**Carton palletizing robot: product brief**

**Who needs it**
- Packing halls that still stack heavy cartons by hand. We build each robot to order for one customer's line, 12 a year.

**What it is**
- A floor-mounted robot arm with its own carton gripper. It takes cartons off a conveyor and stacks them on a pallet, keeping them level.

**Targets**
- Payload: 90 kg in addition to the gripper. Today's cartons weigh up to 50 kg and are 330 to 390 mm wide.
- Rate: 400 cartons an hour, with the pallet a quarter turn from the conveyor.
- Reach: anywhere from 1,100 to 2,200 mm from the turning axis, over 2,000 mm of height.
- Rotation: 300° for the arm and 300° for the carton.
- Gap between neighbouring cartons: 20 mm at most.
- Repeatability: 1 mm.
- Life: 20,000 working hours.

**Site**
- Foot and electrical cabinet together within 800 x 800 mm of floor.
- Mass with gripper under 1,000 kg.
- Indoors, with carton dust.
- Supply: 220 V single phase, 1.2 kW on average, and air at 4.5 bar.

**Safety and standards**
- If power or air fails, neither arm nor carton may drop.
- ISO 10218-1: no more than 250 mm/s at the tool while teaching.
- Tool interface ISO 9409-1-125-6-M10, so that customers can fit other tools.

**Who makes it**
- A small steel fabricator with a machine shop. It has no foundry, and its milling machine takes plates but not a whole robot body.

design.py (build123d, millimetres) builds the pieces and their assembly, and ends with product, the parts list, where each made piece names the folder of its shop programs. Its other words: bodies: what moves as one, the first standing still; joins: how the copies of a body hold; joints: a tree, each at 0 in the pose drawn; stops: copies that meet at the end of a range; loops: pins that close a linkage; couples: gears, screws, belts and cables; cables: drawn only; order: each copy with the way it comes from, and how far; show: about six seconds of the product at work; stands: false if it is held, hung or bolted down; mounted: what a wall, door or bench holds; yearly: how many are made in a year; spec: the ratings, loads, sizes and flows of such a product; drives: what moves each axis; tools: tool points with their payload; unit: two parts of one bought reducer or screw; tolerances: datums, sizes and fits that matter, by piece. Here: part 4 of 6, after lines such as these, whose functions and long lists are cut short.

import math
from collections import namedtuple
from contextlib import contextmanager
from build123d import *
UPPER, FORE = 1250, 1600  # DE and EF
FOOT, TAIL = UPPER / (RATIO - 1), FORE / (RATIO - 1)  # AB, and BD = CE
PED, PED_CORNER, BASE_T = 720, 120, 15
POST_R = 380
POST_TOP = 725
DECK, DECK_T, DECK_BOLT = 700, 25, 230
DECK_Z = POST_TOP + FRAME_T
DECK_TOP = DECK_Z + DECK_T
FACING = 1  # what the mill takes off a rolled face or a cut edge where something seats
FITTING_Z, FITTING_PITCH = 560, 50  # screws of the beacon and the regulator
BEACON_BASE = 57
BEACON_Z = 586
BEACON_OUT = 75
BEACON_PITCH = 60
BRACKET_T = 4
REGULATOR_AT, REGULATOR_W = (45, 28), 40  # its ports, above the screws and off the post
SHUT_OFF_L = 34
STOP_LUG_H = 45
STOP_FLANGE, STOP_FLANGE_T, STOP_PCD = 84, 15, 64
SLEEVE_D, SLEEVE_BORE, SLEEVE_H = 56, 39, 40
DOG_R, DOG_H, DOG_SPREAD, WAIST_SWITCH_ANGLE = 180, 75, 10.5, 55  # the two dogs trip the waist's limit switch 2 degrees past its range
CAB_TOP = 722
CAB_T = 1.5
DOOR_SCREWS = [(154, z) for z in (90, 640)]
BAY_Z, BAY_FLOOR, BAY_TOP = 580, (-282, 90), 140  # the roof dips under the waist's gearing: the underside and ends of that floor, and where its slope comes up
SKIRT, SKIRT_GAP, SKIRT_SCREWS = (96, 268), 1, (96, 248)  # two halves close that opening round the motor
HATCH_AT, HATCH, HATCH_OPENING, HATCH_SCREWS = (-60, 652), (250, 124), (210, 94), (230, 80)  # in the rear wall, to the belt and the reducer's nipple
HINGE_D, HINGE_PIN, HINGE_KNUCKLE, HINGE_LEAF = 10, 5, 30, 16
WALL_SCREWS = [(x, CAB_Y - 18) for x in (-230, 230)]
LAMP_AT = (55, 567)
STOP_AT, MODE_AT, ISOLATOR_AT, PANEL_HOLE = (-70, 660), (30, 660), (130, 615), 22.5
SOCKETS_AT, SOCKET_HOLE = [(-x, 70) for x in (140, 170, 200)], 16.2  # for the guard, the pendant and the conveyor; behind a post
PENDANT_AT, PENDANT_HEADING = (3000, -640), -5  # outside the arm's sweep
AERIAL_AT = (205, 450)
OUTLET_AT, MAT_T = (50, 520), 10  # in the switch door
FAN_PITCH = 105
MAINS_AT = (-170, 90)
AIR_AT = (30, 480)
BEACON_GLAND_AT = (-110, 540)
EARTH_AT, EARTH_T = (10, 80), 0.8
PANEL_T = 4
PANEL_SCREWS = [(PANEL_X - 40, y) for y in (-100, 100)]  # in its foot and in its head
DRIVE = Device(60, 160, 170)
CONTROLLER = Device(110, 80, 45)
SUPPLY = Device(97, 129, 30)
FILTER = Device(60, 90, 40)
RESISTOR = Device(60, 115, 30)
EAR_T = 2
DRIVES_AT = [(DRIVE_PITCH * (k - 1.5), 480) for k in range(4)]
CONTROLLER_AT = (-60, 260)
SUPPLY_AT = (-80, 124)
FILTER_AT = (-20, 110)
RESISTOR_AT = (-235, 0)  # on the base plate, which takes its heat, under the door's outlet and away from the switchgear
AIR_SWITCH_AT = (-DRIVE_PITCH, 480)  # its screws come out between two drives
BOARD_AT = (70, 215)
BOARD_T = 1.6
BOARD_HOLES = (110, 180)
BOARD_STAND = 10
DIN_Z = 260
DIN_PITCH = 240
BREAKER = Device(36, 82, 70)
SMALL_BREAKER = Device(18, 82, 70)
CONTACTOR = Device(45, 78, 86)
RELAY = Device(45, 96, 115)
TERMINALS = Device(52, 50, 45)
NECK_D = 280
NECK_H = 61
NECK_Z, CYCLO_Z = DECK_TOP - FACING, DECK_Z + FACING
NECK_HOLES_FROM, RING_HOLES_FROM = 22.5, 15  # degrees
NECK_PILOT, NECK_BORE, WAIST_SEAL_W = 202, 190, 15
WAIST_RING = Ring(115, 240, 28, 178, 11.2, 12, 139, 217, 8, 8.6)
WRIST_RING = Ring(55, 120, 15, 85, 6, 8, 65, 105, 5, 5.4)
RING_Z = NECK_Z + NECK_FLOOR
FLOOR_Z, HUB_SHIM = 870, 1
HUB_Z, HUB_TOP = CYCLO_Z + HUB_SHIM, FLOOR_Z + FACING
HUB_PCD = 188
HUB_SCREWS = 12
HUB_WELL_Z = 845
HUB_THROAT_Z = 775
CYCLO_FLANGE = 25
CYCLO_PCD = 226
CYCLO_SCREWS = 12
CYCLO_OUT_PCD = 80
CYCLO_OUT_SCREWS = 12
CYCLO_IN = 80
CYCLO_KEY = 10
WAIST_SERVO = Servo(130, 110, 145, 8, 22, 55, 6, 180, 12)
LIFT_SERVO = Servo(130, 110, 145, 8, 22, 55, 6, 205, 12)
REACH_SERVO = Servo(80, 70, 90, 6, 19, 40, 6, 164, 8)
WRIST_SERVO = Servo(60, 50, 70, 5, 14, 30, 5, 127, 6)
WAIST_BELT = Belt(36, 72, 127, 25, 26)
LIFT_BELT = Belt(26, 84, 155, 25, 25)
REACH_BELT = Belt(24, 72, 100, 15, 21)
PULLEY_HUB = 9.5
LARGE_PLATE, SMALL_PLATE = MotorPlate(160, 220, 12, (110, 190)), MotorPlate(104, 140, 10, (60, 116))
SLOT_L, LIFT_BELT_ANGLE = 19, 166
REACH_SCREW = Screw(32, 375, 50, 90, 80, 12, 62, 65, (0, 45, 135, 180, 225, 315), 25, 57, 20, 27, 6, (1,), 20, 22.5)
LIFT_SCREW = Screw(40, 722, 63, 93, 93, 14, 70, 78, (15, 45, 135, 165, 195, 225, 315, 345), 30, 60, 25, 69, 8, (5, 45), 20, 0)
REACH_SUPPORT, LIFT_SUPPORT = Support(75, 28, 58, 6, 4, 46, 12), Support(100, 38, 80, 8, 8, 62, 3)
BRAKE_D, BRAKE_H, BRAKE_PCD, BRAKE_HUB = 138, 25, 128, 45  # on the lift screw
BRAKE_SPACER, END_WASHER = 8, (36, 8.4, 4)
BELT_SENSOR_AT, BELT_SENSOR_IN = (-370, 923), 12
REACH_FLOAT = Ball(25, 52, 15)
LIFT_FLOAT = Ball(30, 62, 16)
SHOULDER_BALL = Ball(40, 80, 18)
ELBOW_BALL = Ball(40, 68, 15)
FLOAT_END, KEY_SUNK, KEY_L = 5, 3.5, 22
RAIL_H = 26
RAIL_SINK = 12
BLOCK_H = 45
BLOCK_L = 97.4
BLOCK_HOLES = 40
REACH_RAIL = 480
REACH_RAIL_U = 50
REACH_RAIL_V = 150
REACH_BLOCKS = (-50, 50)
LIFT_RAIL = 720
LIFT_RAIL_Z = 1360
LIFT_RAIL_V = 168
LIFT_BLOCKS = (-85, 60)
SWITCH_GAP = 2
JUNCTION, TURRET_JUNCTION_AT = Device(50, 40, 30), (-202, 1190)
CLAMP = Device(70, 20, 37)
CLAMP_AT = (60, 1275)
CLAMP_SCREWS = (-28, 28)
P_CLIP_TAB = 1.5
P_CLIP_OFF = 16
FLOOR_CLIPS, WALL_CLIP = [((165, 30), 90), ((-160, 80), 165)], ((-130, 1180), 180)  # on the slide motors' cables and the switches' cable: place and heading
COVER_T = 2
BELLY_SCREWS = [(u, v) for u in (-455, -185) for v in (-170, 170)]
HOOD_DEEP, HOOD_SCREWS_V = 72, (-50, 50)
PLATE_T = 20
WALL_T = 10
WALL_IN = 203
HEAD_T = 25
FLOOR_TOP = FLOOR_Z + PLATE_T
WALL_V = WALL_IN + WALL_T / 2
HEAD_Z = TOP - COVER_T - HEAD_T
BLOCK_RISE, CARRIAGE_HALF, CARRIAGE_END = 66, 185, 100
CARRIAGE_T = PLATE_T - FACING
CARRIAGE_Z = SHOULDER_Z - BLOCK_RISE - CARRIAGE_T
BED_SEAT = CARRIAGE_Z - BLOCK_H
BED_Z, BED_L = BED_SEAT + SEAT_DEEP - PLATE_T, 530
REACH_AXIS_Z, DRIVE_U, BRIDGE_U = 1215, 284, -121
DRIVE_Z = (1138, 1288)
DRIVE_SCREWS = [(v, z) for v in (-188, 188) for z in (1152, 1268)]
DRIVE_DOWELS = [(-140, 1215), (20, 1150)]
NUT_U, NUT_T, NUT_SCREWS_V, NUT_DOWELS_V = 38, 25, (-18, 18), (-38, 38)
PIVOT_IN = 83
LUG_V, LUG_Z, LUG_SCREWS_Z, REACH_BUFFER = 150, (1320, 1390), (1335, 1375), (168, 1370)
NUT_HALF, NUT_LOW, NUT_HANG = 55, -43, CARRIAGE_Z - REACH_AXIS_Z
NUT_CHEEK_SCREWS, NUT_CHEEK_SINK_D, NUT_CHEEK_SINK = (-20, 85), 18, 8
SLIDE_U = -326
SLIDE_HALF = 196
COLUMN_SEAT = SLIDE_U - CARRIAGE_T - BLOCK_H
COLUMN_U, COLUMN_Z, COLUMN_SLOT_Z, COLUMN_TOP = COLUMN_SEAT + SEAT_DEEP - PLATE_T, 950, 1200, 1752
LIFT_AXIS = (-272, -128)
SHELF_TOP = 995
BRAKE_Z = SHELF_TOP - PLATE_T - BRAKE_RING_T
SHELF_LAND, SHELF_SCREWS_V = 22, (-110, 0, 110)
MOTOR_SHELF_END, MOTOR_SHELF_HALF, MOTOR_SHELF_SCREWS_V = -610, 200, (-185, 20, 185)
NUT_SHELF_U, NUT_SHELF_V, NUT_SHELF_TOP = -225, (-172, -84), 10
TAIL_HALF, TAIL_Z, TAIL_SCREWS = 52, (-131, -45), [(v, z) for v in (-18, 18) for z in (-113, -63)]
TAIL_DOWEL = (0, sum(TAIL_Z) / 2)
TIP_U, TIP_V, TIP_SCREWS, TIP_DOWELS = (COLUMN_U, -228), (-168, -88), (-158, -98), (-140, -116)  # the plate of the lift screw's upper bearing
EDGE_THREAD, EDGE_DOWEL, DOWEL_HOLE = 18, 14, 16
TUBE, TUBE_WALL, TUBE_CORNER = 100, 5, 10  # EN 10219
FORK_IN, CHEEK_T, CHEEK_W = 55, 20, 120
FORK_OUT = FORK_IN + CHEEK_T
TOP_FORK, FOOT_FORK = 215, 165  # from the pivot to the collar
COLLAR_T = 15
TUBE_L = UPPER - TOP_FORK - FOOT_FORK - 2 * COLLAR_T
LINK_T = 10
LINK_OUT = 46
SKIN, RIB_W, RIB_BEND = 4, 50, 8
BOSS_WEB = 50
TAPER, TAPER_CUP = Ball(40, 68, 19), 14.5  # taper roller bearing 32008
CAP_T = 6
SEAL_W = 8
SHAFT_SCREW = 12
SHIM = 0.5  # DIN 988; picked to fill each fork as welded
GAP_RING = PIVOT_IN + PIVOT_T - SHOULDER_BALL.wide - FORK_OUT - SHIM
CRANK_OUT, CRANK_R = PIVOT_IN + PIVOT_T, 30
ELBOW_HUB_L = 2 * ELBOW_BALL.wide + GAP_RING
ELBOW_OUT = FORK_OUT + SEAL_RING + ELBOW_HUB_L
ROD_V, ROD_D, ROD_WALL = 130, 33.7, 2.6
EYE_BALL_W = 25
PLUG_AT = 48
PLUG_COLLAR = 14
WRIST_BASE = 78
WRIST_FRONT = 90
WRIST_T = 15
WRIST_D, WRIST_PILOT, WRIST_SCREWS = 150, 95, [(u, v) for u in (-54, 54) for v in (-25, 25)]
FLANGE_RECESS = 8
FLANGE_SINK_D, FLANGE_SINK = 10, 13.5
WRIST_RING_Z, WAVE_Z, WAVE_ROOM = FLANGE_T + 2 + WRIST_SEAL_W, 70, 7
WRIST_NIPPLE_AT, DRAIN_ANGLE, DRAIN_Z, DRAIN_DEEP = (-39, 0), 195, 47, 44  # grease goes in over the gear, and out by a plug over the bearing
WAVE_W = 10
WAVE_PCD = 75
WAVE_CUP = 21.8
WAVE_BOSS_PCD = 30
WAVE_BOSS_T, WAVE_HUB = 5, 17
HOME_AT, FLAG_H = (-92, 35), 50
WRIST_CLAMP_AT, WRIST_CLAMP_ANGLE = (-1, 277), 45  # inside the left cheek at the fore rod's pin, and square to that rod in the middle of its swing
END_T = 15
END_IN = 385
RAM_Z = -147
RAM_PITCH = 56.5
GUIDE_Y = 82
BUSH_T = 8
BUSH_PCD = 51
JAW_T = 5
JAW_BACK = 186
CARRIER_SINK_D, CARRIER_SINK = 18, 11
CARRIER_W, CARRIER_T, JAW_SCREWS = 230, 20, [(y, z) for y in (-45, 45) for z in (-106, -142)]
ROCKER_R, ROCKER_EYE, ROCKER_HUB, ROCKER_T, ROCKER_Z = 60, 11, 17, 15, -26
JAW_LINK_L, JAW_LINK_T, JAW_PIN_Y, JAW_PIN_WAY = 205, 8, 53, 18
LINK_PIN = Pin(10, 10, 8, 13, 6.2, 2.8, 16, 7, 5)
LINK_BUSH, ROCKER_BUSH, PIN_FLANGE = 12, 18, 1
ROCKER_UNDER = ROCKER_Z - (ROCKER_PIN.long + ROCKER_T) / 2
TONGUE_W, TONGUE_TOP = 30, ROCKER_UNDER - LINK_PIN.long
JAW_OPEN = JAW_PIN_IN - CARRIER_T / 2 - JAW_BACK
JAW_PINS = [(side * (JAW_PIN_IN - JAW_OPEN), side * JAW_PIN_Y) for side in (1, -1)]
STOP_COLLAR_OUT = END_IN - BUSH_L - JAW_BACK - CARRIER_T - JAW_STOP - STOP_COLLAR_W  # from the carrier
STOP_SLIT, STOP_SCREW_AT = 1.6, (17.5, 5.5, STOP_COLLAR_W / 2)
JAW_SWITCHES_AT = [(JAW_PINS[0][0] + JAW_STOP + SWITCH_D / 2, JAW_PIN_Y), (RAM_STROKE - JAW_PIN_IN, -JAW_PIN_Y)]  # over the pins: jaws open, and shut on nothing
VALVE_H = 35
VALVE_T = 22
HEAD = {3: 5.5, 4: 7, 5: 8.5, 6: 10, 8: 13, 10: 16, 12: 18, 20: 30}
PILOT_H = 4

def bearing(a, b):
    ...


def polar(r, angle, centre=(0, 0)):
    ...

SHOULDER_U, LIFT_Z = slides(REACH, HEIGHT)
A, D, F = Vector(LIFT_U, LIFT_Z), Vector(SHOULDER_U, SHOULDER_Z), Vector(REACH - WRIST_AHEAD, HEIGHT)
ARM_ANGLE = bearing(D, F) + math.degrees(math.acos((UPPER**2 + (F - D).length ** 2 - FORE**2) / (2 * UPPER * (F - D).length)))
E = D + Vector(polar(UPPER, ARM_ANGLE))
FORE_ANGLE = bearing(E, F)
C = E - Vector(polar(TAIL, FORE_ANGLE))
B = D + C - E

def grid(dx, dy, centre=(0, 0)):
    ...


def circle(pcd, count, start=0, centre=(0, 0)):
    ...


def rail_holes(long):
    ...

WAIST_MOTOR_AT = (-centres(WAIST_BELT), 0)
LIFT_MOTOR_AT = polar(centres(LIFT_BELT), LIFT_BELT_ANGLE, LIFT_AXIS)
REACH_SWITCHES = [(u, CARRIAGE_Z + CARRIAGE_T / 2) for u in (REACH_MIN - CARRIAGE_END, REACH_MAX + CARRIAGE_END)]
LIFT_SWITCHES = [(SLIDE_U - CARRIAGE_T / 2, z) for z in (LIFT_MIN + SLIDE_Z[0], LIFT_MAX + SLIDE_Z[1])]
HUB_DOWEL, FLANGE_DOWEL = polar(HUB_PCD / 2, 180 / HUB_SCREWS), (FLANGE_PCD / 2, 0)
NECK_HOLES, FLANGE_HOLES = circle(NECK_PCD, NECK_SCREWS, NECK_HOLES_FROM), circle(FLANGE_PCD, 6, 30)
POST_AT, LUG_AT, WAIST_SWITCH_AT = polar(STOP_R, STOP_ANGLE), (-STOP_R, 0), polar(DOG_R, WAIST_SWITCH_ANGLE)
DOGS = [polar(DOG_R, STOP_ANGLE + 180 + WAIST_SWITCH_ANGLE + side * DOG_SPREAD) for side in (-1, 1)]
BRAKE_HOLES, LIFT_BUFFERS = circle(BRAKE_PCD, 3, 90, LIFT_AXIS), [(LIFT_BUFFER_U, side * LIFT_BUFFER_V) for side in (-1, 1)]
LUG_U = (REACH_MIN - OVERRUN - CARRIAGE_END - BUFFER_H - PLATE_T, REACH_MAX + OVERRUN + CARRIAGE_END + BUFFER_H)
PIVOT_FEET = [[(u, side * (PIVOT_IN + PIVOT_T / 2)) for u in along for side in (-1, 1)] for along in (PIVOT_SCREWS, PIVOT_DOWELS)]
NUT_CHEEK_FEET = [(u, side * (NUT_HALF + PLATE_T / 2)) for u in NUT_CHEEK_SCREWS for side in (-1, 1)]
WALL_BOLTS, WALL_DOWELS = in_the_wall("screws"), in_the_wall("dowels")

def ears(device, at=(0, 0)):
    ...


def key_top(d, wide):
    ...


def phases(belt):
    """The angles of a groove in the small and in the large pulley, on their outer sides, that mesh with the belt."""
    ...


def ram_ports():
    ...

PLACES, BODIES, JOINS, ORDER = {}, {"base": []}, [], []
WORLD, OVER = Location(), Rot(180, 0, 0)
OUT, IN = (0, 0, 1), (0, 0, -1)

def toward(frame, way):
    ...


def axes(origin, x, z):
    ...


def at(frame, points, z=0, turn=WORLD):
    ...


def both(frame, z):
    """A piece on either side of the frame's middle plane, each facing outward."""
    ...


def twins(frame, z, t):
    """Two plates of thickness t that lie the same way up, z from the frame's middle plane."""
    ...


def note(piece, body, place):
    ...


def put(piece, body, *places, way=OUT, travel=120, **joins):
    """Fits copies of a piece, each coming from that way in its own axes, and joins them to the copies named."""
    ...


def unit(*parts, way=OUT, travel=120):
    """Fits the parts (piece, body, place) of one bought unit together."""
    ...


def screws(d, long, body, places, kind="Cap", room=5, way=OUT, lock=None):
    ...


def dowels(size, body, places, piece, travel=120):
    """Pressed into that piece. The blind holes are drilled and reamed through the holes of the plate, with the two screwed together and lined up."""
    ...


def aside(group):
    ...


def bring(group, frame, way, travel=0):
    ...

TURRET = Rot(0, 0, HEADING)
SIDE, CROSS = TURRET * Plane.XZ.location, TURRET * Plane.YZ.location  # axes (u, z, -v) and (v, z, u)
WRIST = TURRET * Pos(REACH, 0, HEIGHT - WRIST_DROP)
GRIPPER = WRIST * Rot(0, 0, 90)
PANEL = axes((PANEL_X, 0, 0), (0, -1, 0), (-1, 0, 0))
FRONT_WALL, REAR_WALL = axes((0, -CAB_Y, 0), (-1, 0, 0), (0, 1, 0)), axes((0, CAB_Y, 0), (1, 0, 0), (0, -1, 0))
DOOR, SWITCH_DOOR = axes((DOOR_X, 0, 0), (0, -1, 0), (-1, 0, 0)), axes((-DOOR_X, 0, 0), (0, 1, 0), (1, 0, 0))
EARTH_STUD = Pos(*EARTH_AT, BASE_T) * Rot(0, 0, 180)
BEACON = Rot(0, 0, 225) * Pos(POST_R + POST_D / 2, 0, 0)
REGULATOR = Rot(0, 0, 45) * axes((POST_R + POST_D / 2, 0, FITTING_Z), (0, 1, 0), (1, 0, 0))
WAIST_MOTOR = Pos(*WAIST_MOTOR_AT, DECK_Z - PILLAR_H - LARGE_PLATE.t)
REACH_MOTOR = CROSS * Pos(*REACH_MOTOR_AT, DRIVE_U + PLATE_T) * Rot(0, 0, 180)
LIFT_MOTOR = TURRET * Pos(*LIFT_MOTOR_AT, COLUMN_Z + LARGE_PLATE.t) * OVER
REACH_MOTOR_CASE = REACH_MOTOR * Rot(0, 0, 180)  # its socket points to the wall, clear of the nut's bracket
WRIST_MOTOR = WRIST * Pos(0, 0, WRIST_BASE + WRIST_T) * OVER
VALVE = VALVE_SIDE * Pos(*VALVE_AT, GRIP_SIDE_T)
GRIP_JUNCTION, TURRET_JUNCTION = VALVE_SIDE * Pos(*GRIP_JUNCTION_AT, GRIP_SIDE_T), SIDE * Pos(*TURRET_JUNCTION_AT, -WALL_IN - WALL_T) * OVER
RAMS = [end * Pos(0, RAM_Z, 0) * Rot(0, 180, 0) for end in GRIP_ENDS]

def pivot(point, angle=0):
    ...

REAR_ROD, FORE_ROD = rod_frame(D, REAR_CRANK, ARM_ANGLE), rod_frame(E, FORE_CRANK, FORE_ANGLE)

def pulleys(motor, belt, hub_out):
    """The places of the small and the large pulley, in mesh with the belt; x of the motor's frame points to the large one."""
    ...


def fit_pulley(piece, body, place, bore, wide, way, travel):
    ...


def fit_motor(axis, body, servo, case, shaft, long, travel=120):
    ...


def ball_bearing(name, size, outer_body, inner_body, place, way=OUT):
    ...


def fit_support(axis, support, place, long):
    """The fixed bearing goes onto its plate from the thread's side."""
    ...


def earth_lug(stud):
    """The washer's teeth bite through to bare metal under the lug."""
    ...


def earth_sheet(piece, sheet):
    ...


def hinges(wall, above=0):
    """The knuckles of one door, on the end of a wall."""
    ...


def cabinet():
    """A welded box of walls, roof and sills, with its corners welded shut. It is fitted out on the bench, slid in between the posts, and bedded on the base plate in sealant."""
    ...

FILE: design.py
def pedestal():
    base = put("Base plate", "base", WORLD)
    posts = [name for piece, turns in (("Post", (135, 315)), ("Fitting post", (45, 225)))
             for name in put(piece, "base", *[Rot(0, 0, a) * Pos(POST_R, 0, BASE_T) for a in turns], weld=base)]
    put("Top frame", "base", Pos(0, 0, POST_TOP), weld=posts)
    cabinet()
    for x, y in WALL_SCREWS:
        for side in (-1, 1):
            screws(6, 12, "base", [Pos(x, side * y, BASE_T + CAB_T)], "Button", way=[(0, 0, 50), (0, -side * 60, 0), (x, 0, 0)])
    screws(8, 16, "base", at(WORLD, PANEL_SCREWS, BASE_T + PANEL_T), way=[(0, 0, 60), (-480, 0, 0)])
    ORDER.append({"put": [note("Roof seal", "base", Pos(0, 0, CAB_TOP))], "in_place": "poured"})
    JOINS.append(["Roof seal-1", "Top frame-1", "glue"])
    fit_heads(PANEL_HEADS[2:3], behind_the_wall(1))
    put("Aerial", "base", AERIAL, way=past_the_post(-1))
    put("Switch nut", "base", AERIAL * OVER * Pos(0, 0, CAB_T), way=behind_the_wall(1))
    for piece, socket in zip(("Socket", "Pendant socket", "Socket"), SOCKETS[::-1]):
        put(piece, "base", socket, way=past_the_post(1))
    put("Socket nut", "base", *at(FRONT_WALL, SOCKETS_AT, CAB_T), way=behind_the_wall(-1))
    for piece, plug in zip(("Plug", "Pendant plug"), PLUGS[::-1]):
        put(piece, "base", plug, way=past_the_post(1))
    put("Pendant", "base", PENDANT_PLACE)
    earth_lug(EARTH_STUD)
    put("Earth screw", "base", EARTH_STUD * Pos(0, 0, 2 * EARTH_T), travel=20)


def fit_device(piece, device, place, body="base", travel=300, way=OUT):
    put(piece, body, place, way=way, travel=travel)
    screws(4, 6 if body == "base" else 8, body, at(place, ears(device), EAR_T), "Button", way=way)


def on_panel(point):
    return PANEL * Pos(*point) * Rot(0, 180, 0)


FILTER_PLACE, AIR_SWITCH_PLACE, DIN = at(PANEL, [FILTER_AT, AIR_SWITCH_AT, (0, DIN_Z)], PANEL_T)
RESISTOR_PLACE = Pos(*RESISTOR_AT, BASE_T)
BOARD = on_panel(BOARD_AT) * Pos(0, 0, BOARD_STAND)
ON_RAIL = [("Circuit breaker", BREAKER, -104), ("Terminal block", TERMINALS, -41), ("Contactor", CONTACTOR, 8), ("Contactor", CONTACTOR, 54),
           ("Safety relay", RELAY, 100), ("Control breaker", SMALL_BREAKER, -76.5)]
PANEL_HEADS = [("Pilot lamp", DOOR * Pos(-LAMP_AT[0], LAMP_AT[1])), ("Stop button", SWITCH_DOOR * Pos(*STOP_AT)), ("Isolator", REAR_WALL * Pos(*ISOLATOR_AT)),
               ("Mode switch", SWITCH_DOOR * Pos(*MODE_AT))]
REGULATOR_PORTS = [REGULATOR * axes((side * REGULATOR_W / 2, *REGULATOR_AT), (0, -1, 0), (side, 0, 0)) for side in (-1, 1)]
REGULATOR_ELBOWS = [REGULATOR_PORTS[0] * Pos(0, 0, SHUT_OFF_L), REGULATOR_PORTS[1]]
SOCKETS, AERIAL = at(FRONT_WALL, SOCKETS_AT, 0, OVER), REAR_WALL * Pos(*AERIAL_AT) * OVER
PLUGS, PENDANT_PLACE = [socket * Pos(0, 0, 4) for socket in SOCKETS[1:]], Pos(*PENDANT_AT) * Rot(0, 0, PENDANT_HEADING)


def behind_the_wall(way):
    """The way in through a door, to a wall's inner face."""
    return [(0, 0, 45), (420 * way, 0, 0)]


def past_the_post(way):
    return [(0, 0, 18), (120 * way, 0, 0), (0, 0, 300)]


def fit_heads(heads, way=OUT):
    for head, place in heads:
        put(head, "base", place * OVER, travel=25)
        put(head + " terminals", "base", place * Pos(0, 0, CAB_T), way=way, travel=25)


def fit_filter(sheet, point):
    mat = sheet * Pos(*point) * OVER
    put("Filter mat", "base", mat, travel=20)
    screws(4, 16, "base", at(mat, grid(FAN_PITCH, FAN_PITCH), MAT_T), "Button", lock="nylon patch")


def fit_outlet(sheet, point, way=OUT):
    fit_filter(sheet, point)
    put("Nut M4", "base", *at(sheet, grid(FAN_PITCH, FAN_PITCH, point), CAB_T), way=way, travel=15)


def close_the_bay():
    """The far half of the skirt goes in under the motor, and up past its socket."""
    for turn, way in ((0, [(25, 0, 0), (0, 0, -175), (-400, 0, 0)]), (180, [(300, 0, 0)])):
        half = Pos(*WAIST_MOTOR_AT, BAY_Z - CAB_T) * Rot(0, 0, turn)
        put("Motor skirt", "base", half, way=way)
        screws(5, 8, "base", at(half, grid(*SKIRT_SCREWS)[2:], 0, OVER), "Button")
    hatch = REAR_WALL * Pos(*HATCH_AT) * OVER
    put("Belt hatch", "base", hatch, travel=60)
    screws(5, 8, "base", at(hatch, grid(*HATCH_SCREWS), CAB_T), "Button")


def electrics():
    for point in DRIVES_AT:
        fit_device("Servo drive", DRIVE, on_panel(point))
    fit_device("Controller", CONTROLLER, on_panel(CONTROLLER_AT))
    fit_device("Power supply", SUPPLY, on_panel(SUPPLY_AT))
    fit_device("Mains filter", FILTER, FILTER_PLACE, travel=500)
    fit_device("Braking resistor", RESISTOR, RESISTOR_PLACE, way=[(0, 0, 60), (-200, 0, 0)])
    put("Standoff", "base", *at(BOARD, grid(*BOARD_HOLES), -BOARD_STAND), travel=20)
    put("IO board", "base", BOARD, travel=300)
    screws(3, 6, "base", at(BOARD, grid(*BOARD_HOLES), BOARD_T))
    rail = put("DIN rail", "base", DIN, travel=500)
    screws(4, 6, "base", at(DIN, [(side * DIN_PITCH / 2, 0) for side in (-1, 1)], 1), "Button")
    for piece, _, x in ON_RAIL:
        put(piece, "base", DIN * Pos(x, 0), travel=500, snap=rail)
    for piece, point in (("Mains gland", MAINS_AT), ("Hose gland", AIR_AT)):
        put(piece, "base", REAR_WALL * Pos(*point) * OVER, travel=15)
        put(piece + " nut", "base", REAR_WALL * Pos(*point, CAB_T), way=behind_the_wall(-1))
    for piece, door, wall, heads in (("Door", DOOR, REAR_WALL, PANEL_HEADS[:1]), ("Switch door", SWITCH_DOOR, FRONT_WALL, PANEL_HEADS[1:2] + PANEL_HEADS[3:])):
        with aside(piece.lower()):
            sheet = put(piece, "base", door)
            put("Hinge door leaf", "base", *hinges(wall, 0.5), way=(0, 1, 0), travel=20, weld=sheet)
            earth_sheet(piece, sheet)
            put("Door gasket", "base", door * Pos(0, 0, CAB_T), travel=30, glue=sheet)
            fit_heads(heads)
            if door is SWITCH_DOOR:
                put("Beacon gland", "base", door * Pos(*BEACON_GLAND_AT) * OVER, travel=15)
                put("Beacon gland nut", "base", door * Pos(*BEACON_GLAND_AT, CAB_T), travel=15)
                fit_outlet(door, OUTLET_AT)
        bring(piece.lower(), door, IN, 100)
        put("Hinge pin", "base", *hinges(wall, 1), travel=2 * HINGE_KNUCKLE + 2)
        screws(5, 8, "base", at(door, DOOR_SCREWS, 0, OVER), "Button")
    with aside("beacon"):
        put("Beacon bracket", "base", BEACON)
        lamp = BEACON * Pos(BEACON_OUT, 0, BEACON_Z)
        unit(("Beacon base", "base", lamp), ("Beacon dome", "base", lamp * Pos(0, 0, BEACON_BASE)))
        screws(5, 16, "base", at(lamp, [(0, side * BEACON_PITCH / 2) for side in (-1, 1)], -BRACKET_T, OVER), "Button", lock="nylon patch")  # liquid thread lock cracks ABS
    bring("beacon", BEACON, (1, 0, 0), 60)
    screws(4, 8, "base", [BEACON * axes((BRACKET_T, side * FITTING_PITCH / 2, FITTING_Z), (0, 1, 0), (1, 0, 0)) for side in (-1, 1)], "Button")
    put("Air regulator", "base", REGULATOR)
    screws(4, 8, "base", at(REGULATOR, [(side * FITTING_PITCH / 2, 0) for side in (-1, 1)], 3), "Button")
    put("Shut-off valve", "base", REGULATOR_PORTS[0], travel=15)
    put("Elbow G1/4", "base", *REGULATOR_ELBOWS, travel=15)


# ---- Waist
def fit_stop(piece, body, place, long):
    pin_ = put(piece, body, place, way=IN, travel=120)
    screws(10, long, body, at(place, circle(STOP_PCD, 4, 45), -STOP_FLANGE_T, OVER))
    return pin_


def waist():
    """The belt is looked at, and the reducer greased, through the hatch. To change the belt, lock the isolator off, take off the skirt, drop the motor with its plate,
    unplug the lines that rise through the waist, draw them up into the bay, and pass the belt over their ends."""
    cyclo, ring_place = Pos(0, 0, CYCLO_Z), Pos(0, 0, RING_Z)
    small, large = pulleys(WAIST_MOTOR, WAIST_BELT, False)
    with aside("waist motor"):
        put("Large motor plate", "base", WAIST_MOTOR * Pos(0, 0, LARGE_PLATE.t) * OVER)
        fit_motor("Waist", "base", WAIST_SERVO, WAIST_MOTOR, small * Pos(0, 0, -WAIST_BELT.start), 20)
        fit_pulley("Waist motor pulley", "waist motor", small, WAIST_SERVO.shaft, WAIST_SERVO.key, OUT, 60)
        put("Waist belt", "base", WAIST_MOTOR * Pos(0, 0, WAIST_BELT.start + 1), travel=40)
    with aside("waist"):
        put("Deck", "base", Pos(0, 0, DECK_Z))
        neck = put("Neck", "base", Pos(0, 0, NECK_Z))
        screws(10, 80, "base", at(WORLD, NECK_HOLES, NECK_Z + NECK_H))
        put("Grease nipple", "base", axes((0, NECK_D / 2, RING_Z + WAIST_RING.wide / 2), (1, 0, 0), (0, 1, 0)), travel=12)
        unit(("Waist bearing outer ring", "base", ring_place * Rot(0, 0, RING_HOLES_FROM)), ("Waist bearing inner ring", "turret", TURRET * ring_place))
        screws(8, 30, "base", at(ring_place, circle(WAIST_RING.outer_pcd, WAIST_RING.count, RING_HOLES_FROM), WAIST_RING.wide - WAIST_RING.sink))
        put("Waist seal", "base", Pos(0, 0, NECK_Z + NECK_H - WAIST_SEAL_W - 1), press=neck)
        put("Waist hub", "turret", TURRET * Pos(0, 0, HUB_Z), travel=150)
        screws(8, 50, "turret", at(TURRET, circle(WAIST_RING.inner_pcd, WAIST_RING.count), HUB_WELL_Z))
        put("Hub shim", "turret", TURRET * cyclo, way=IN, travel=40)  # peeled to the measured gap, so that neither bearing strains the other
        unit(("Reducer case", "base", cyclo * Rot(0, 0, 90)), ("Reducer output", "turret", TURRET * cyclo), ("Reducer input", "waist input", cyclo * Rot(0, 0, phases(WAIST_BELT)[1])), way=IN)
        screws(10, 40, "turret", at(TURRET, circle(CYCLO_OUT_PCD, CYCLO_OUT_SCREWS), HUB_THROAT_Z))
        screws(10, 45, "base", at(cyclo, circle(CYCLO_PCD, CYCLO_SCREWS), -CYCLO_FLANGE, OVER))
        fit_pulley("Waist pulley", "waist input", large, CYCLO_IN, CYCLO_KEY, IN, 60)
        put("Motor pillar", "base", *at(WORLD, grid(*LARGE_PLATE.slots, WAIST_MOTOR_AT), DECK_Z, OVER), travel=20)
        bring("waist motor", WORLD, IN, 200)
        screws(8, 25, "base", at(WAIST_MOTOR, grid(*LARGE_PLATE.slots), 0, OVER))
        fit_stop("Stop post", "base", Pos(*POST_AT, DECK_Z), 35)
        put("Waist dog", "base", *at(WORLD, DOGS, DECK_TOP), travel=20)
    bring("waist", WORLD, OUT, 400)
    screws(20, 45, "base", at(WORLD, grid(2 * DECK_BOLT, 2 * DECK_BOLT), DECK_TOP))


# ---- Turret frame
BED = TURRET * Pos(REACH_RAIL_U, 0, BED_Z)
WAIST_SWITCH = TURRET * Pos(*WAIST_SWITCH_AT, DECK_TOP + DOG_H + SWITCH_GAP)
BELT_SENSOR = SIDE * Pos(*BELT_SENSOR_AT, WALL_IN - BELT_SENSOR_IN)
SWITCHES = [SIDE * Pos(*point, -edge - SWITCH_GAP) * OVER for points, edge in ((REACH_SWITCHES, CARRIAGE_HALF), (LIFT_SWITCHES, SLIDE_HALF)) for point in points]

MOTOR_CLIPS = [TURRET * Pos(*place, FLOOR_TOP) * Rot(0, 0, heading) for place, heading in FLOOR_CLIPS]
SIGNAL_CLIP = SIDE * Pos(*WALL_CLIP[0], -WALL_IN - WALL_T) * Rot(0, 0, WALL_CLIP[1]) * Rot(0, 180, 0)


def fit_switch(body, switch, face, t, piece="Limit switch"):
    """Two nuts clamp it in a wall that is t thick, behind that face."""
    put(piece, body, switch, travel=60)
    put("Switch nut", body, face, face * OVER * Pos(0, 0, t), travel=50)


def on_the_wall(points, side, v):
    """Places that face out of the left wall (1) or the right one (-1)."""
    return at(SIDE, points, -side * v, OVER if side > 0 else WORLD)


def dowel_edges(piece):
    for side in (-1, 1):
        dowels("10x24", "turret", on_the_wall(WALL_DOWELS[piece], side, WALL_IN - EDGE_DOWEL), piece, 20)


def screw_to_wall(side, *pieces):
    screws(10, 25, "turret", on_the_wall([point for piece in pieces for point in WALL_BOLTS[piece]], side, WALL_IN + WALL_T))


def fit_clamp(body, place):
    put("Cable clamp", body, place, travel=30)
    screws(4, 45, body, at(place, [(x, 0) for x in CLAMP_SCREWS], CLAMP.deep))


def turret_frame():
    walls = twins(SIDE, WALL_IN, WALL_T)
    plates = {"Floor plate": TURRET * Pos(0, 0, FLOOR_Z), "Bridge": CROSS * Pos(0, 0, BRIDGE_U), "Bulkhead": CROSS * Pos(0, 0, DRIVE_U - PLATE_T)}
    for piece, place in plates.items():
        with aside(piece.lower()):
            put(piece, "turret", place)
            dowel_edges(piece)
            if piece == "Floor plate":
                lug = TURRET * Pos(*LUG_AT, FLOOR_TOP) * OVER
                put("Stop sleeve", "turret", lug * Pos(0, 0, PLATE_T + STOP_LUG_H - SLEEVE_H - 2), press=fit_stop("Stop lug", "turret", lug, 30))
                fit_switch("turret", WAIST_SWITCH, TURRET * Pos(*WAIST_SWITCH_AT, FLOOR_Z) * OVER, PLATE_T)
    with aside("column"):
        put("Column", "turret", CROSS * Pos(0, 0, COLUMN_U))
        put("Screw shelf", "turret", TURRET * Pos(0, 0, SHELF_TOP - PLATE_T), way=(1, 0, 0))
        screws(10, 40, "turret", at(CROSS, [(v, SHELF_TOP - PLATE_T / 2) for v in SHELF_SCREWS_V], COLUMN_U, OVER))
        put("Motor shelf", "turret", TURRET * Pos(0, 0, COLUMN_Z - WALL_T), way=IN)
        screws(10, 25, "turret", at(TURRET, [(COLUMN_U + PLATE_T / 2, v) for v in MOTOR_SHELF_SCREWS_V], COLUMN_Z - WALL_T, OVER))
        dowel_edges("Column")
        dowel_edges("Screw shelf")
    with aside("left wall"):
        put("Head plate", "turret", TURRET * Pos(0, WALL_V, HEAD_Z + HEAD_T) * OVER, way=IN, weld=put("Side wall", "turret", walls[1]))
    with aside("frame"):
        put("Head plate", "turret", TURRET * Pos(0, -WALL_V, HEAD_Z), weld=put("Side wall", "turret", walls[0]))
        for piece in (*plates, "Column"):
            bring(piece.lower(), TURRET, (0, 1, 0), 80)
        screw_to_wall(-1, *plates, "Column", "Screw shelf")
        bring("left wall", TURRET, (0, 1, 0), 80)
        screw_to_wall(1, *plates, "Column", "Screw shelf")
        put("Rail bed", "turret", BED * Rot(0, 0, 180), BED, travel=150)
        for side in (1, -1):
            screw_to_wall(side, "Rail bed")
    put("Dowel 10x30", "turret", TURRET * Pos(*HUB_DOWEL, HUB_TOP - 14), press=["Waist hub-1"])
    bring("frame", WORLD, OUT, 100)
    screws(12, 40, "turret", at(TURRET, circle(HUB_PCD, HUB_SCREWS), FLOOR_TOP))
    put("Waist bung", "turret", Pos(0, 0, HUB_TOP + PILOT_H), travel=60, press=["Floor plate-1"])
    for switch, point in zip(SWITCHES, REACH_SWITCHES + LIFT_SWITCHES):
        fit_switch("turret", switch, SIDE * Pos(*point, -WALL_IN), WALL_T)
    fit_switch("turret", BELT_SENSOR, SIDE * Pos(*BELT_SENSOR_AT, WALL_IN) * OVER, WALL_T, "Belt sensor")
    fit_device("Junction box", JUNCTION, TURRET_JUNCTION, "turret", 40)
    fit_clamp("turret", SIDE * Pos(*CLAMP_AT, -WALL_IN - WALL_T) * Rot(0, 180, 0))
    for piece, clips in (("Large P-clip", MOTOR_CLIPS), ("Small P-clip", [SIGNAL_CLIP])):
        put(piece, "turret", *clips, travel=30)
        screws(5, 10, "turret", [clip * Pos(0, P_CLIP_OFF, P_CLIP_TAB) for clip in clips], "Button")


def fit_rails(axis, rails, long, centre, blocks, way, turns=(0, 0)):
    """Two rails, each with two blocks that are slid apart to reach the screws under them; gives the places of the blocks."""
    places = []
    for rail in rails:
        pair = [rail * Pos(centre + x, 0) * Rot(0, 0, turn) for x, turn in zip(blocks, turns)]
        names = unit((f"{axis} rail", "turret", rail), *[(f"{axis} rail block", f"{axis.lower()} carriage", place) for place in pair], way=way)
        hidden = [x for x in rail_holes(long) if any(abs(x - centre - block) < BLOCK_L / 2 + HEAD[8] for block in blocks)]
        for holes in ([x for x in rail_holes(long) if x not in hidden], hidden):
            screws(8, 30, "turret", at(rail, [(x, 0) for x in holes], RAIL_H - RAIL_SINK), room=30, way=way)
        ORDER[-1]["aside"] = {name: [far * c for c in toward(rail, (1, 0, 0))] for name, far in zip(names[1:], (-130, 110))}
        places += pair
    return places


def fit_key(axis, screw, spindle, z):
    put(f"{axis} key", f"{axis.lower()} screw", spindle * Pos(screw.drive / 2 - KEY_SUNK, 0, z - screw.journal_l - screw.drive_l), way=[(10, 0, 0), (0, 0, -z - 60)])


def lock_screw(axis, screw, support, spindle):
    put(f"{axis} lock nut", f"{axis.lower()} screw", spindle * Pos(0, 0, -support.wide) * OVER, travel=140)
    fit_key(axis, screw, spindle, screw.keys[-1])


def fit_float(name, size, axis, screw, place):
    ball_bearing(name, size, "turret", f"{axis} screw", place * Pos(0, 0, screw.long))
    put(f"Circlip {size.bore}", f"{axis} screw", place * Pos(0, 0, screw.long + size.wide), travel=8, snap=[f"{axis.title()} screw-1"])


def lift_slide():
    """The screw has a brake of its own, which closes with the motor's and whenever the sensor loses the belt.
    To change the belt, let the carriage up onto its buffers and take off the belly guard."""
    motor = LIFT_MOTOR * Rot(0, 0, 180 - LIFT_BELT_ANGLE)
    small, large = pulleys(motor, LIFT_BELT, True)
    spindle = large * Pos(0, 0, LIFT_BELT.wide + 2 + BRAKE_SPACER + BRAKE_H + LIFT_SCREW.journal_l)
    nut, carriage = TURRET * Pos(*LIFT_AXIS, LIFT_Z + NUT_SHELF_TOP - FACING) * OVER, CROSS * Pos(0, LIFT_Z, SLIDE_U - PLATE_T)
    blocks = fit_rails("Lift", [CROSS * Pos(side * LIFT_RAIL_V, LIFT_RAIL_Z, COLUMN_SEAT) * Rot(0, 0, 90) for side in (-1, 1)], LIFT_RAIL, LIFT_Z - LIFT_RAIL_Z,
                       LIFT_BLOCKS, [(0, 0, 125), (800, 0, 0)])
    fit_support("Lift", LIFT_SUPPORT, TURRET * Pos(*LIFT_AXIS, SHELF_TOP - LIFT_SUPPORT.sunk + LIFT_SUPPORT.wide), 50)
    for z, turn in ((SHELF_TOP, WORLD), (HEAD_Z, OVER)):  # the upper pair carries the loaded arm when the brakes are off
        put("Buffer", "turret", *at(TURRET, LIFT_BUFFERS, z, turn), travel=15)
    with aside("lift carriage"):
        plate = put("Lift carriage", "lift carriage", carriage)
        shelf = put("Nut shelf", "lift carriage", TURRET * Pos(0, 0, LIFT_Z + NUT_SHELF_TOP - HEAD_T), way=(1, 0, 0), weld=plate)
        put("Nut gusset", "lift carriage", *[SIDE * Pos(0, LIFT_Z, -v) for v in (NUT_SHELF_V[0] + WALL_T, NUT_SHELF_V[1])], way=(1, -1, 0), weld=plate + shelf)
    bring("lift carriage", TURRET, [(60, 0, 0), (0, 0, 450)])
    for pair, way in ((blocks[:2], OUT), (blocks[2:], [(0, 0, 75), (600, 0, 0)])):
        screws(8, 30, "lift carriage", [p for block in pair for p in at(block, grid(BLOCK_HOLES, BLOCK_HOLES), BLOCK_H + CARRIAGE_T)], room=120, way=way)
    unit(("Lift screw", "lift screw", spindle), ("Lift nut", "lift carriage", nut), travel=900)
    screws(8, 35, "lift carriage", at(nut, [polar(LIFT_SCREW.pcd / 2, a) for a in LIFT_SCREW.angles], -LIFT_SCREW.flange_t, OVER))
    lock_screw("Lift", LIFT_SCREW, LIFT_SUPPORT, spindle)
    tip = COLUMN_U + PLATE_T / 2 - 1
    dowels("8x30", "turret", at(TURRET, [(tip, v) for v in TIP_DOWELS], COLUMN_TOP - 15), "Column", 40)
    put("Tip plate", "turret", TURRET * Pos(0, 0, COLUMN_TOP), travel=60)
    screws(8, 30, "turret", at(TURRET, [(tip, v) for v in TIP_SCREWS], COLUMN_TOP + WRIST_T))
    fit_float("6206", LIFT_FLOAT, "lift", LIFT_SCREW, spindle)
    brake = TURRET * Pos(*LIFT_AXIS, BRAKE_Z)
    put("Brake ring", "turret", brake, way=IN)
    unit(("Screw brake", "turret", brake), ("Screw brake hub", "lift screw", spindle * Pos(0, 0, BRAKE_Z - spindle.position.Z)), way=IN)
    screws(4, 40, "turret", at(TURRET, BRAKE_HOLES, BRAKE_Z - BRAKE_H, OVER))
    put("Brake spacer", "lift screw", large * Pos(0, 0, LIFT_BELT.wide + 2), way=IN, travel=100)
    fit_key("Lift", LIFT_SCREW, spindle, LIFT_SCREW.keys[0])
    with aside("lift motor"):
        put("Large motor plate", "turret", LIFT_MOTOR * Pos(0, 0, LARGE_PLATE.t) * OVER)
        jack = LIFT_MOTOR * axes((LARGE_PLATE.long / 2, 0, LARGE_PLATE.t / 2), (0, 1, 0), (1, 0, 0))
        with aside("jack bolt"):
            put("Jack bolt", "turret", jack * Pos(0, 0, COLUMN_U - LIFT_MOTOR_AT[0] - LARGE_PLATE.long / 2 - 4))
            put("Jack nut", "turret", jack, way=IN, travel=20)
        bring("jack bolt", jack, OUT, 20)
        fit_motor("Lift", "turret", LIFT_SERVO, LIFT_MOTOR * Rot(0, 0, -90), small * Pos(0, 0, -LIFT_BELT.start), 20)
        fit_pulley("Lift motor pulley", "lift motor", small, LIFT_SERVO.shaft, LIFT_SERVO.key, OUT, 60)
    bring("lift motor", WORLD, OUT, 850)
    screws(8, 20, "turret", at(LIFT_MOTOR, grid(*LARGE_PLATE.slots), 0, OVER))
    put("Lift belt", "turret", motor * Pos(0, 0, LIFT_BELT.start + 1), way=[(0, 0, 12), (-450, 0, 0)])
    fit_pulley("Lift pulley", "lift screw", large, LIFT_SCREW.drive, LIFT_SCREW.key, IN, 80)
    end = large * Pos(0, 0, -PULLEY_HUB) * OVER
    put("End washer", "lift screw", end, travel=60)
    screws(8, 20, "lift screw", [end * Pos(0, 0, END_WASHER[2])], room=40, lock="thread lock")
    put("Belly guard", "turret", TURRET * Pos(0, 0, FLOOR_Z - COVER_T), way=(-1, 0, 0), travel=320)
    screws(5, 10, "turret", at(TURRET, BELLY_SCREWS, FLOOR_Z - COVER_T, OVER), "Button")

def reach_slide():
    small, large = pulleys(REACH_MOTOR, REACH_BELT, True)
    spindle, nut = large * Pos(0, 0, REACH_BELT.wide + 2 + REACH_SCREW.journal_l), CROSS * Pos(0, REACH_AXIS_Z, SHOULDER_U + NUT_U + NUT_T - FACING) * Rot(0, 0, 90) * OVER
    carriage = TURRET * Pos(SHOULDER_U, 0, CARRIAGE_Z)
    blocks = fit_rails("Reach", [TURRET * Pos(REACH_RAIL_U, side * REACH_RAIL_V, BED_SEAT) for side in (-1, 1)], REACH_RAIL, SHOULDER_U - REACH_RAIL_U, REACH_BLOCKS, OUT,
                       (180, 0))
    for side in (1, -1):
        put("Buffer lug", "turret", *[CROSS * Pos(0, 0, u + PLATE_T / 2) * Rot(0, 90 - 90 * side, 0) * Pos(0, 0, -PLATE_T / 2) for u in LUG_U], way=(0, 1, 0), travel=500)
        screw_to_wall(side, "Buffer lug")
    put("Buffer", "turret", *[CROSS * Pos(side * REACH_BUFFER[0], REACH_BUFFER[1], u) * turn for side in (1, -1)
                              for u, turn in ((LUG_U[0] + PLATE_T, WORLD), (LUG_U[1], OVER))], travel=15)
    with aside("nut bracket"):
        web = put("Nut bracket", "reach carriage", CROSS * Pos(0, REACH_AXIS_Z, SHOULDER_U + NUT_U))
        for place, way in zip(twins(SIDE * Pos(SHOULDER_U, REACH_AXIS_Z), NUT_HALF, PLATE_T), (OUT, IN)):
            put("Nut cheek", "reach carriage", place, way=way, weld=web)
    with aside("reach carriage"):
        put("Reach carriage", "reach carriage", carriage)
        dowels("8x30", "reach carriage", at(carriage, PIVOT_FEET[1]), "Reach carriage")
        put("Right pivot block", "reach carriage", pivot(D) * Pos(0, 0, PIVOT_IN), way=(0, 1, 0))
        put("Left pivot block", "reach carriage", pivot(D) * Rot(0, 180, 0) * Pos(0, 0, PIVOT_IN), way=(0, 1, 0))
        screws(12, 40, "reach carriage", at(carriage, PIVOT_FEET[0], 0, OVER))
        dowels("8x30", "reach carriage", at(carriage, [(NUT_U + NUT_T / 2, v) for v in NUT_DOWELS_V], CARRIAGE_T, OVER), "Reach carriage")
        bring("nut bracket", WORLD, IN, 120)
        screws(10, 30, "reach carriage", at(carriage, NUT_CHEEK_FEET, CARRIAGE_T - NUT_CHEEK_SINK))
        screws(12, 40, "reach carriage", at(carriage, [(NUT_U + NUT_T / 2, v) for v in NUT_SCREWS_V], CARRIAGE_T))
    bring("reach carriage", WORLD, OUT, 600)
    screws(8, 30, "reach carriage", [p for block in blocks for p in at(block, grid(BLOCK_HOLES, BLOCK_HOLES), BLOCK_H + CARRIAGE_T)])
    unit(("Reach screw", "reach screw", spindle), ("Reach nut", "reach carriage", nut), way=IN, travel=520)
    screws(8, 35, "reach carriage", at(nut, [polar(REACH_SCREW.pcd / 2, a) for a in REACH_SCREW.angles], -REACH_SCREW.flange_t, OVER))
    fit_float("6205", REACH_FLOAT, "reach", REACH_SCREW, spindle)
    dowels("8x30", "turret", at(CROSS, DRIVE_DOWELS, DRIVE_U - 15), "Bulkhead")
    with aside("drive plate"):
        put("Drive plate", "turret", CROSS * Pos(0, 0, DRIVE_U))
        fit_support("Reach", REACH_SUPPORT, CROSS * Pos(0, REACH_AXIS_Z, DRIVE_U + REACH_SUPPORT.sunk - REACH_SUPPORT.wide) * OVER, 35)
    bring("drive plate", CROSS, OUT, 120)
    screws(10, 40, "turret", at(CROSS, DRIVE_SCREWS, DRIVE_U + PLATE_T))
    lock_screw("Reach", REACH_SCREW, REACH_SUPPORT, spindle)
    with aside("reach motor"):
        put("Small motor plate", "turret", REACH_MOTOR * Pos(0, 0, SMALL_PLATE.t) * OVER)
        fit_motor("Reach", "turret", REACH_SERVO, REACH_MOTOR_CASE, small * Pos(0, 0, -REACH_BELT.start), 16)
        fit_pulley("Reach motor pulley", "reach motor", small, REACH_SERVO.shaft, REACH_SERVO.key, OUT, 60)
    bring("reach motor", CROSS, [(0, 0, 55), (-15, 0, 0), (0, 0, 165)])
    screws(8, 25, "turret", at(REACH_MOTOR, grid(*SMALL_PLATE.slots), SMALL_PLATE.t))
    put("Reach belt", "turret", REACH_MOTOR * Pos(0, 0, REACH_BELT.start + 1), travel=60)
    fit_pulley("Reach pulley", "reach screw", large, REACH_SCREW.drive, REACH_SCREW.key, IN, 60)
    hood = TURRET * Pos(DRIVE_U, 0, DRIVE_Z[1])
    put("Belt hood", "turret", hood, way=(1, 0, 0))
    screws(5, 10, "turret", at(hood, [(PLATE_T / 2, v) for v in HOOD_SCREWS_V], COVER_T), "Button")


# ---- Arms
def fill_boss(boss, body, fork, place):
    """Two taper roller bearings back to back, with their spacer and seals. What turns with the shaft belongs to the fork's body.
    The seals' lips point outward: they keep dirt out, and let air and spent grease pass."""
    for k, side in enumerate(both(place, BOSS_WEB / 2)):
        if k:
            put("Bearing spacer", fork, place, way=IN)
        cup, _ = unit(("Taper bearing cup", body, side), ("Taper bearing cone", fork, side), travel=50)
        JOINS.append([cup, boss, "press"])
        put("Seal ring", fork, side * Pos(0, 0, TAPER.wide), travel=30)
        put("Pivot seal", body, side * Pos(0, 0, TAPER.wide + 1 + SEAL_W) * OVER, way=IN, travel=30, press=[boss])


def shims(fork, point, face=FORK_IN - SHIM):
    """They slide in from above, one on either side."""
    for side, way in zip(both(pivot(point), face), (1, -1)):
        put("Shim", fork, side, way=(0, way, 0), travel=70)


def pin(piece, fork, place, head):
    shaft = place * Pos(0, 0, head) * OVER
    put(piece, fork, shaft, way=IN, travel=240)
    put("Flush nipple", fork, shaft * OVER * Pos(0, 0, CAP_T), travel=12)


def cap(fork, place, end):
    put("Shaft cap", fork, place * OVER * Pos(0, 0, end), travel=20)
    screws(SHAFT_SCREW, 30, fork, [place * OVER * Pos(0, 0, end + CAP_T)], "Countersunk", lock="thread lock")


def hinge_pin(fork, point, turn=WORLD):
    """Turned over, its head and nipple are on the left."""
    shims(fork, point)
    pin("Pivot shaft", fork, pivot(point) * turn, FORK_OUT)
    cap(fork, pivot(point) * turn, FORK_OUT)


def upper_arm(body, section, collar, foot, place, long):
    """Collars and forks on a tube; the foot's pivot is the place's origin."""
    def across(x):
        return place * Plane.YZ.offset(x).location

    tube = put(section, body, across(long + COLLAR_T))
    low = put(collar, body, across(long), way=IN, weld=tube)
    high = put("Fork collar", body, across(long + 2 * COLLAR_T + TUBE_L) * OVER, way=IN, weld=tube)
    put(foot, body, *both(place, FORK_IN), weld=low)
    put("Top cheek", body, *both(place * Pos(long - FOOT_FORK + UPPER, 0) * Rot(0, 0, 180), FORK_IN), weld=high)


def weld_bosses(body, points, plates):
    return [put("Pivot boss", body, pivot(p), weld=plates)[0] for p in points]


def upper_arms():
    with aside("tail block"):
        foot = put("Tail foot", "lift carriage", CROSS * Pos(0, LIFT_Z, SLIDE_U))
        lugs = put("Tail lug", "lift carriage", *twins(pivot(A), LINK_OUT - LINK_T, LINK_T), way=(1, 0, 0), weld=foot)
        fill_boss(*weld_bosses("lift carriage", [A], lugs), "lift carriage", "rear arm", pivot(A))
    with aside("short link"):
        link = pivot(B, FORE_ANGLE)
        plate = put("Link plate", "short link", link * Pos(0, 0, -LINK_OUT))
        bosses = weld_bosses("short link", [B, D], plate)
        put("Link plate", "short link", link * Pos(0, 0, LINK_OUT - LINK_T), weld=bosses)
        for boss, point, fork in zip(bosses, (B, D), ("rear arm", "front arm")):
            fill_boss(boss, "short link", fork, pivot(point))
    with aside("rear arm"):
        upper_arm("rear arm", "Rear arm tube", "Rear foot collar", "Rear foot cheek", pivot(A, ARM_ANGLE), FOOT + FOOT_FORK)
        bring("tail block", pivot(A, ARM_ANGLE), (-1, 0, 0), 150)
        hinge_pin("rear arm", A, OVER)
        bring("short link", link, (1, 0, 0), 150)
        hinge_pin("rear arm", B, OVER)
    bring("rear arm", pivot(A, ARM_ANGLE), (1, 0, 0), 600)
    screws(12, 40, "lift carriage", at(CROSS * Pos(0, LIFT_Z), TAIL_SCREWS, SLIDE_U - PLATE_T, OVER))
    put("Dowel 10x30", "lift carriage", CROSS * Pos(0, LIFT_Z) * Pos(*TAIL_DOWEL, SLIDE_U - 15), way=IN, travel=45, press=["Tail foot-1"])
    with aside("front arm"):
        upper_arm("front arm", "Arm tube", "Fork collar", "Front foot cheek", pivot(D, ARM_ANGLE), FOOT_FORK)
    bring("front arm", pivot(D, ARM_ANGLE), (1, 0, 0), 400)
    shims("front arm", D)
    shims("front arm", D, FORK_OUT)
    for side, block in zip(both(pivot(D), FORK_OUT + SHIM), ("Right pivot block-1", "Left pivot block-1")):
        put("Gap ring", "front arm", side, travel=50)
        JOINS.append([ball_bearing("6208", SHOULDER_BALL, "reach carriage", "front arm", side * Pos(0, 0, GAP_RING))[0], block, "press"])
    pin("Shoulder shaft", "front arm", pivot(D), CRANK_OUT)
    cap("front arm", pivot(D), CRANK_OUT)


def forearm():
    beam = pivot(E, FORE_ANGLE)
    with aside("forearm"):
        web = put("Forearm web", "forearm", beam * Pos(0, 0, -TUBE / 2))
        strips = [put("Forearm flange", "forearm", place, weld=web)[0] for place in (beam * Pos(-TAIL, 0), beam * Pos(FORE, 0) * Rot(0, 0, 180))]
        web += put("Forearm web", "forearm", beam * Pos(0, 0, TUBE / 2 - SKIN), weld=strips)
        bosses = weld_bosses("forearm", [C, E, F], web)
        ribs = put("Rib web", "forearm", *twins(beam, RIB_W / 2 - SKIN, SKIN), way=(0, 1, 0), weld=strips[:1])
        put("Rib cap", "forearm", beam, way=(0, 1, 0), weld=ribs)
        for boss, point, fork in zip(bosses, (C, E, F), ("rear arm", "front arm", "wrist bracket")):
            fill_boss(boss, "forearm", fork, pivot(point))
    bring("forearm", pivot(E, ARM_ANGLE), (1, 0, 0), 250)
    hinge_pin("rear arm", C)
    shims("front arm", E)
    pin("Elbow shaft", "front arm", pivot(E), FORK_OUT)
    put("Seal ring", "front arm", pivot(E) * OVER * Pos(0, 0, FORK_OUT), travel=70)
    with aside("elbow plate"):
        middle = pivot(E) * Pos(0, 0, ELBOW_HUB_L / 2 - ELBOW_OUT)
        hub = put("Elbow hub", "elbow plate", middle)
        put("Elbow plate", "elbow plate", pivot(E) * Pos(0, 0, -CRANK_OUT), weld=hub)
        for k, side in enumerate(both(middle, GAP_RING / 2)):
            if k:
                put("Gap ring", "front arm", side * Pos(0, 0, -GAP_RING), travel=50)
            JOINS.append([ball_bearing("6008", ELBOW_BALL, "elbow plate", "front arm", side)[0], *hub, "press"])
    bring("elbow plate", SIDE, IN, 80)
    cap("front arm", pivot(E), ELBOW_OUT)


def rod(body, place, long, cranks):
    """A levelling rod, and the pins (body, spacer, its start, screw) at its two ends."""
    ends = [place, place * Pos(long, 0) * Rot(0, 0, 180)]
    with aside(body):
        tube = put(f"{body.capitalize()} tube", body, place * Plane.YZ.offset(PLUG_AT + PLUG_COLLAR).location)
        for end, (crank, *_) in zip(ends, cranks):
            put("Rod plug", body, end * Plane.YZ.offset(PLUG_AT).location, way=IN, weld=tube)
            with aside(f"{body} end at {crank}"):
                unit(("Rod end", body, end), ("Rod end ball", crank, end))
                put("Lock nut M20", body, end * Plane.YZ.offset(PLUG_AT - 10).location, travel=50)
            bring(f"{body} end at {crank}", end, (-1, 0, 0), 50)
    for end, (crank, spacer, start, _) in zip(ends, cranks):
        put(spacer, crank, end * Pos(0, 0, ROD_V - start) * OVER, travel=30)
    bring(body, place, IN, 60)
    for end, (crank, _, _, screw) in zip(ends, cranks):
        screws(20, screw, crank, [end * OVER * Pos(0, 0, EYE_BALL_W / 2)], lock="thread lock")


# ---- Wrist
HOME_SWITCH = WRIST * Pos(*HOME_AT, FLAG_H + SWITCH_GAP)
WRIST_CLAMP = WRIST * Plane.XZ.location * Pos(*WRIST_CLAMP_AT, -FORK_IN) * Rot(0, 0, WRIST_CLAMP_ANGLE)


def wrist():
    """Gear and bearing share one room full of grease, which a lip seal closes at the tool flange. The thread lock seals the screws that lead into it."""
    cheeks, wave, ring_place = WRIST * Plane.XZ.location, WRIST * Pos(0, 0, WAVE_Z), WRIST * Pos(0, 0, WRIST_RING_Z + WRIST_RING.wide) * OVER
    with aside("wrist gear"):
        neck = put("Wrist neck", "wrist bracket", WRIST)
        unit(("Wrist bearing outer ring", "wrist bracket", ring_place), ("Wrist bearing inner ring", "gripper", ring_place), travel=40)
        screws(5, 20, "wrist bracket", at(ring_place, circle(WRIST_RING.outer_pcd, WRIST_RING.count), WRIST_RING.wide - WRIST_RING.sink))
        put("Wrist seal", "wrist bracket", WRIST * Pos(0, 0, WRIST_RING_Z - 0.5) * OVER, travel=30, press=neck)
        screws(6, 8, "wrist bracket", [WRIST * Rot(0, 0, DRAIN_ANGLE) * axes((WRIST_D / 2 - 0.5, 0, DRAIN_Z), (0, 1, 0), (1, 0, 0))], "Set", lock="thread lock")
        put("Tool flange", "gripper", GRIPPER, way=IN, travel=60)
        screws(5, 20, "gripper", at(GRIPPER, circle(WRIST_RING.inner_pcd, WRIST_RING.count), FLANGE_RECESS + FLANGE_SINK, OVER), lock="thread lock")
        unit(("Circular spline", "wrist bracket", wave), ("Flexspline", "gripper", wave), travel=60)
        screws(4, 20, "wrist bracket", at(wave, circle(WAVE_PCD, 12), WAVE_W))
        screws(6, 12, "gripper", at(wave, circle(WAVE_BOSS_PCD, 8), WAVE_BOSS_T - WAVE_CUP))
    with aside("wrist"):
        floor = put("Wrist floor", "wrist bracket", WRIST * Pos(0, 0, WRIST_BASE))
        sides = put("Right wrist cheek", "wrist bracket", cheeks * Pos(0, 0, FORK_IN), weld=floor) + put("Left wrist cheek", "wrist bracket",
                cheeks * Pos(0, 0, -FORK_OUT), way=IN, weld=floor)
        put("Wrist front", "wrist bracket", WRIST * Plane.YZ.offset(WRIST_FRONT - WALL_T).location, weld=floor + sides)
        put("Grease nipple", "wrist bracket", WRIST * Pos(*WRIST_NIPPLE_AT, WRIST_BASE + WRIST_T), travel=12)
        fit_motor("Wrist", "wrist bracket", WRIST_SERVO, WRIST_MOTOR, WRIST_MOTOR, 12)
        plug = wave * Pos(0, 0, WAVE_W - 1) * OVER  # its hub hangs in the cup
        put("Wave generator", "wrist motor", plug, travel=40)
        screws(5, 6, "wrist motor", [plug * axes((key_top(WRIST_SERVO.shaft, WRIST_SERVO.key) + 6, 0, WAVE_HUB - 3.5), (0, 1, 0), (1, 0, 0))], "Set", lock="thread lock")
        bring("wrist gear", WRIST, IN, 60)
        screws(8, 30, "wrist bracket", at(WRIST, WRIST_SCREWS, WRIST_BASE + WRIST_T))
        fit_switch("wrist bracket", HOME_SWITCH, WRIST * Pos(*HOME_AT, WRIST_BASE) * OVER, WRIST_T)
        fit_clamp("wrist bracket", WRIST_CLAMP)
    bring("wrist", WRIST, (1, 0, 0), 150)
    hinge_pin("wrist bracket", F)
    rod("rear rod", REAR_ROD, UPPER, [("reach carriage", "Rod spacer", CRANK_OUT, 55), ("elbow plate", "Rod spacer", CRANK_OUT, 55)])
    rod("fore rod", FORE_ROD, FORE, [("elbow plate", "Rod spacer", CRANK_OUT, 55), ("wrist bracket", "Wrist rod spacer", FORK_OUT, 90)])


# ---- Gripper
def valve_port(x, side):
    return VALVE * axes((x, side * VALVE_H / 2, VALVE_T / 2), (0, 0, 1), (0, side, 0))


RAM_ELBOWS = [ram * axes(port, (side, 0, 0), (0, 1, 0)) for ram, side in zip(RAMS, (1, -1)) for port in ram_ports()]
MAST_PLACE = GRIPPER * Plane.YZ.location
JAW_SWITCHES = at(GRIPPER, JAW_SWITCHES_AT, TONGUE_TOP + LINK_PIN.long + LINK_PIN.head_h + SWITCH_GAP)
OPEN_SWITCH, COLLARS = [], {}  # the copies that slide in the slot; each collar's jaw and place
JAW_PIN = Vector(JAW_PINS[0])
ROCKER_ANGLE = bearing(Vector(), JAW_PIN) + math.degrees(math.acos((ROCKER_R**2 + JAW_PIN.length**2 - JAW_LINK_L**2) / (2 * ROCKER_R * JAW_PIN.length)))
ROCKER, ROCKER_END = GRIPPER * Pos(0, 0, ROCKER_UNDER) * Rot(0, 0, ROCKER_ANGLE), Vector(polar(ROCKER_R, ROCKER_ANGLE))
JAW_LINKS = [GRIPPER * Rot(0, 0, turn) * Pos(ROCKER_END.X, ROCKER_END.Y, (ROCKER_UNDER + TONGUE_TOP + PIN_FLANGE - JAW_LINK_T) / 2) * Rot(0, 0, bearing(ROCKER_END, JAW_PIN))
             for turn in (0, 180)]


def jaw(body, end, ram):
    """An end plate with its cylinder and bushes, and the jaw that they carry."""
    back = end * Pos(0, 0, JAW_BACK + CARRIER_T - END_IN) * Rot(0, 180, 0)
    plate = put("Gripper end", "gripper", end)
    unit(("Cylinder", "gripper", ram), ("Cylinder rod", body, ram * Pos(0, 0, JAW_OPEN)))
    screws(8, 30, "gripper", at(end, grid(RAM_PITCH, RAM_PITCH, (0, RAM_Z)), END_T))
    for bush in at(ram, [(side * GUIDE_Y, 0) for side in (-1, 1)]):
        put("Guide bush", "gripper", bush)
        screws(5, 20, "gripper", at(bush, circle(BUSH_PCD, 4, 45), BUSH_T))
    for place in at(back, [(side * GUIDE_Y, RAM_Z) for side in (-1, 1)], 0, OVER):
        put("Guide rod", body, place, way=IN, travel=220)
        name, collar = f"stop collar {len(COLLARS) + 1}", place * Pos(0, 0, STOP_COLLAR_OUT)
        put("Stop collar", name, collar, way=IN, travel=70)
        screws(6, 16, name, [collar * axes(STOP_SCREW_AT, (1, 0, 0), (0, 1, 0))])
        COLLARS[name] = body, collar
    put("Jaw carrier", body, back)
    screws(10, 20, body, at(back, [(y, RAM_Z) for y in (-GUIDE_Y, 0, GUIDE_Y)], CARRIER_T - CARRIER_SINK))
    blade = put("Jaw", body, back * Pos(0, 0, CARRIER_T))
    screws(8, 20, body, at(back, JAW_SCREWS, CARRIER_T + JAW_T), "Button")
    put("Jaw pad", body, back * Pos(0, 0, CARRIER_T + JAW_T), glue=blade)
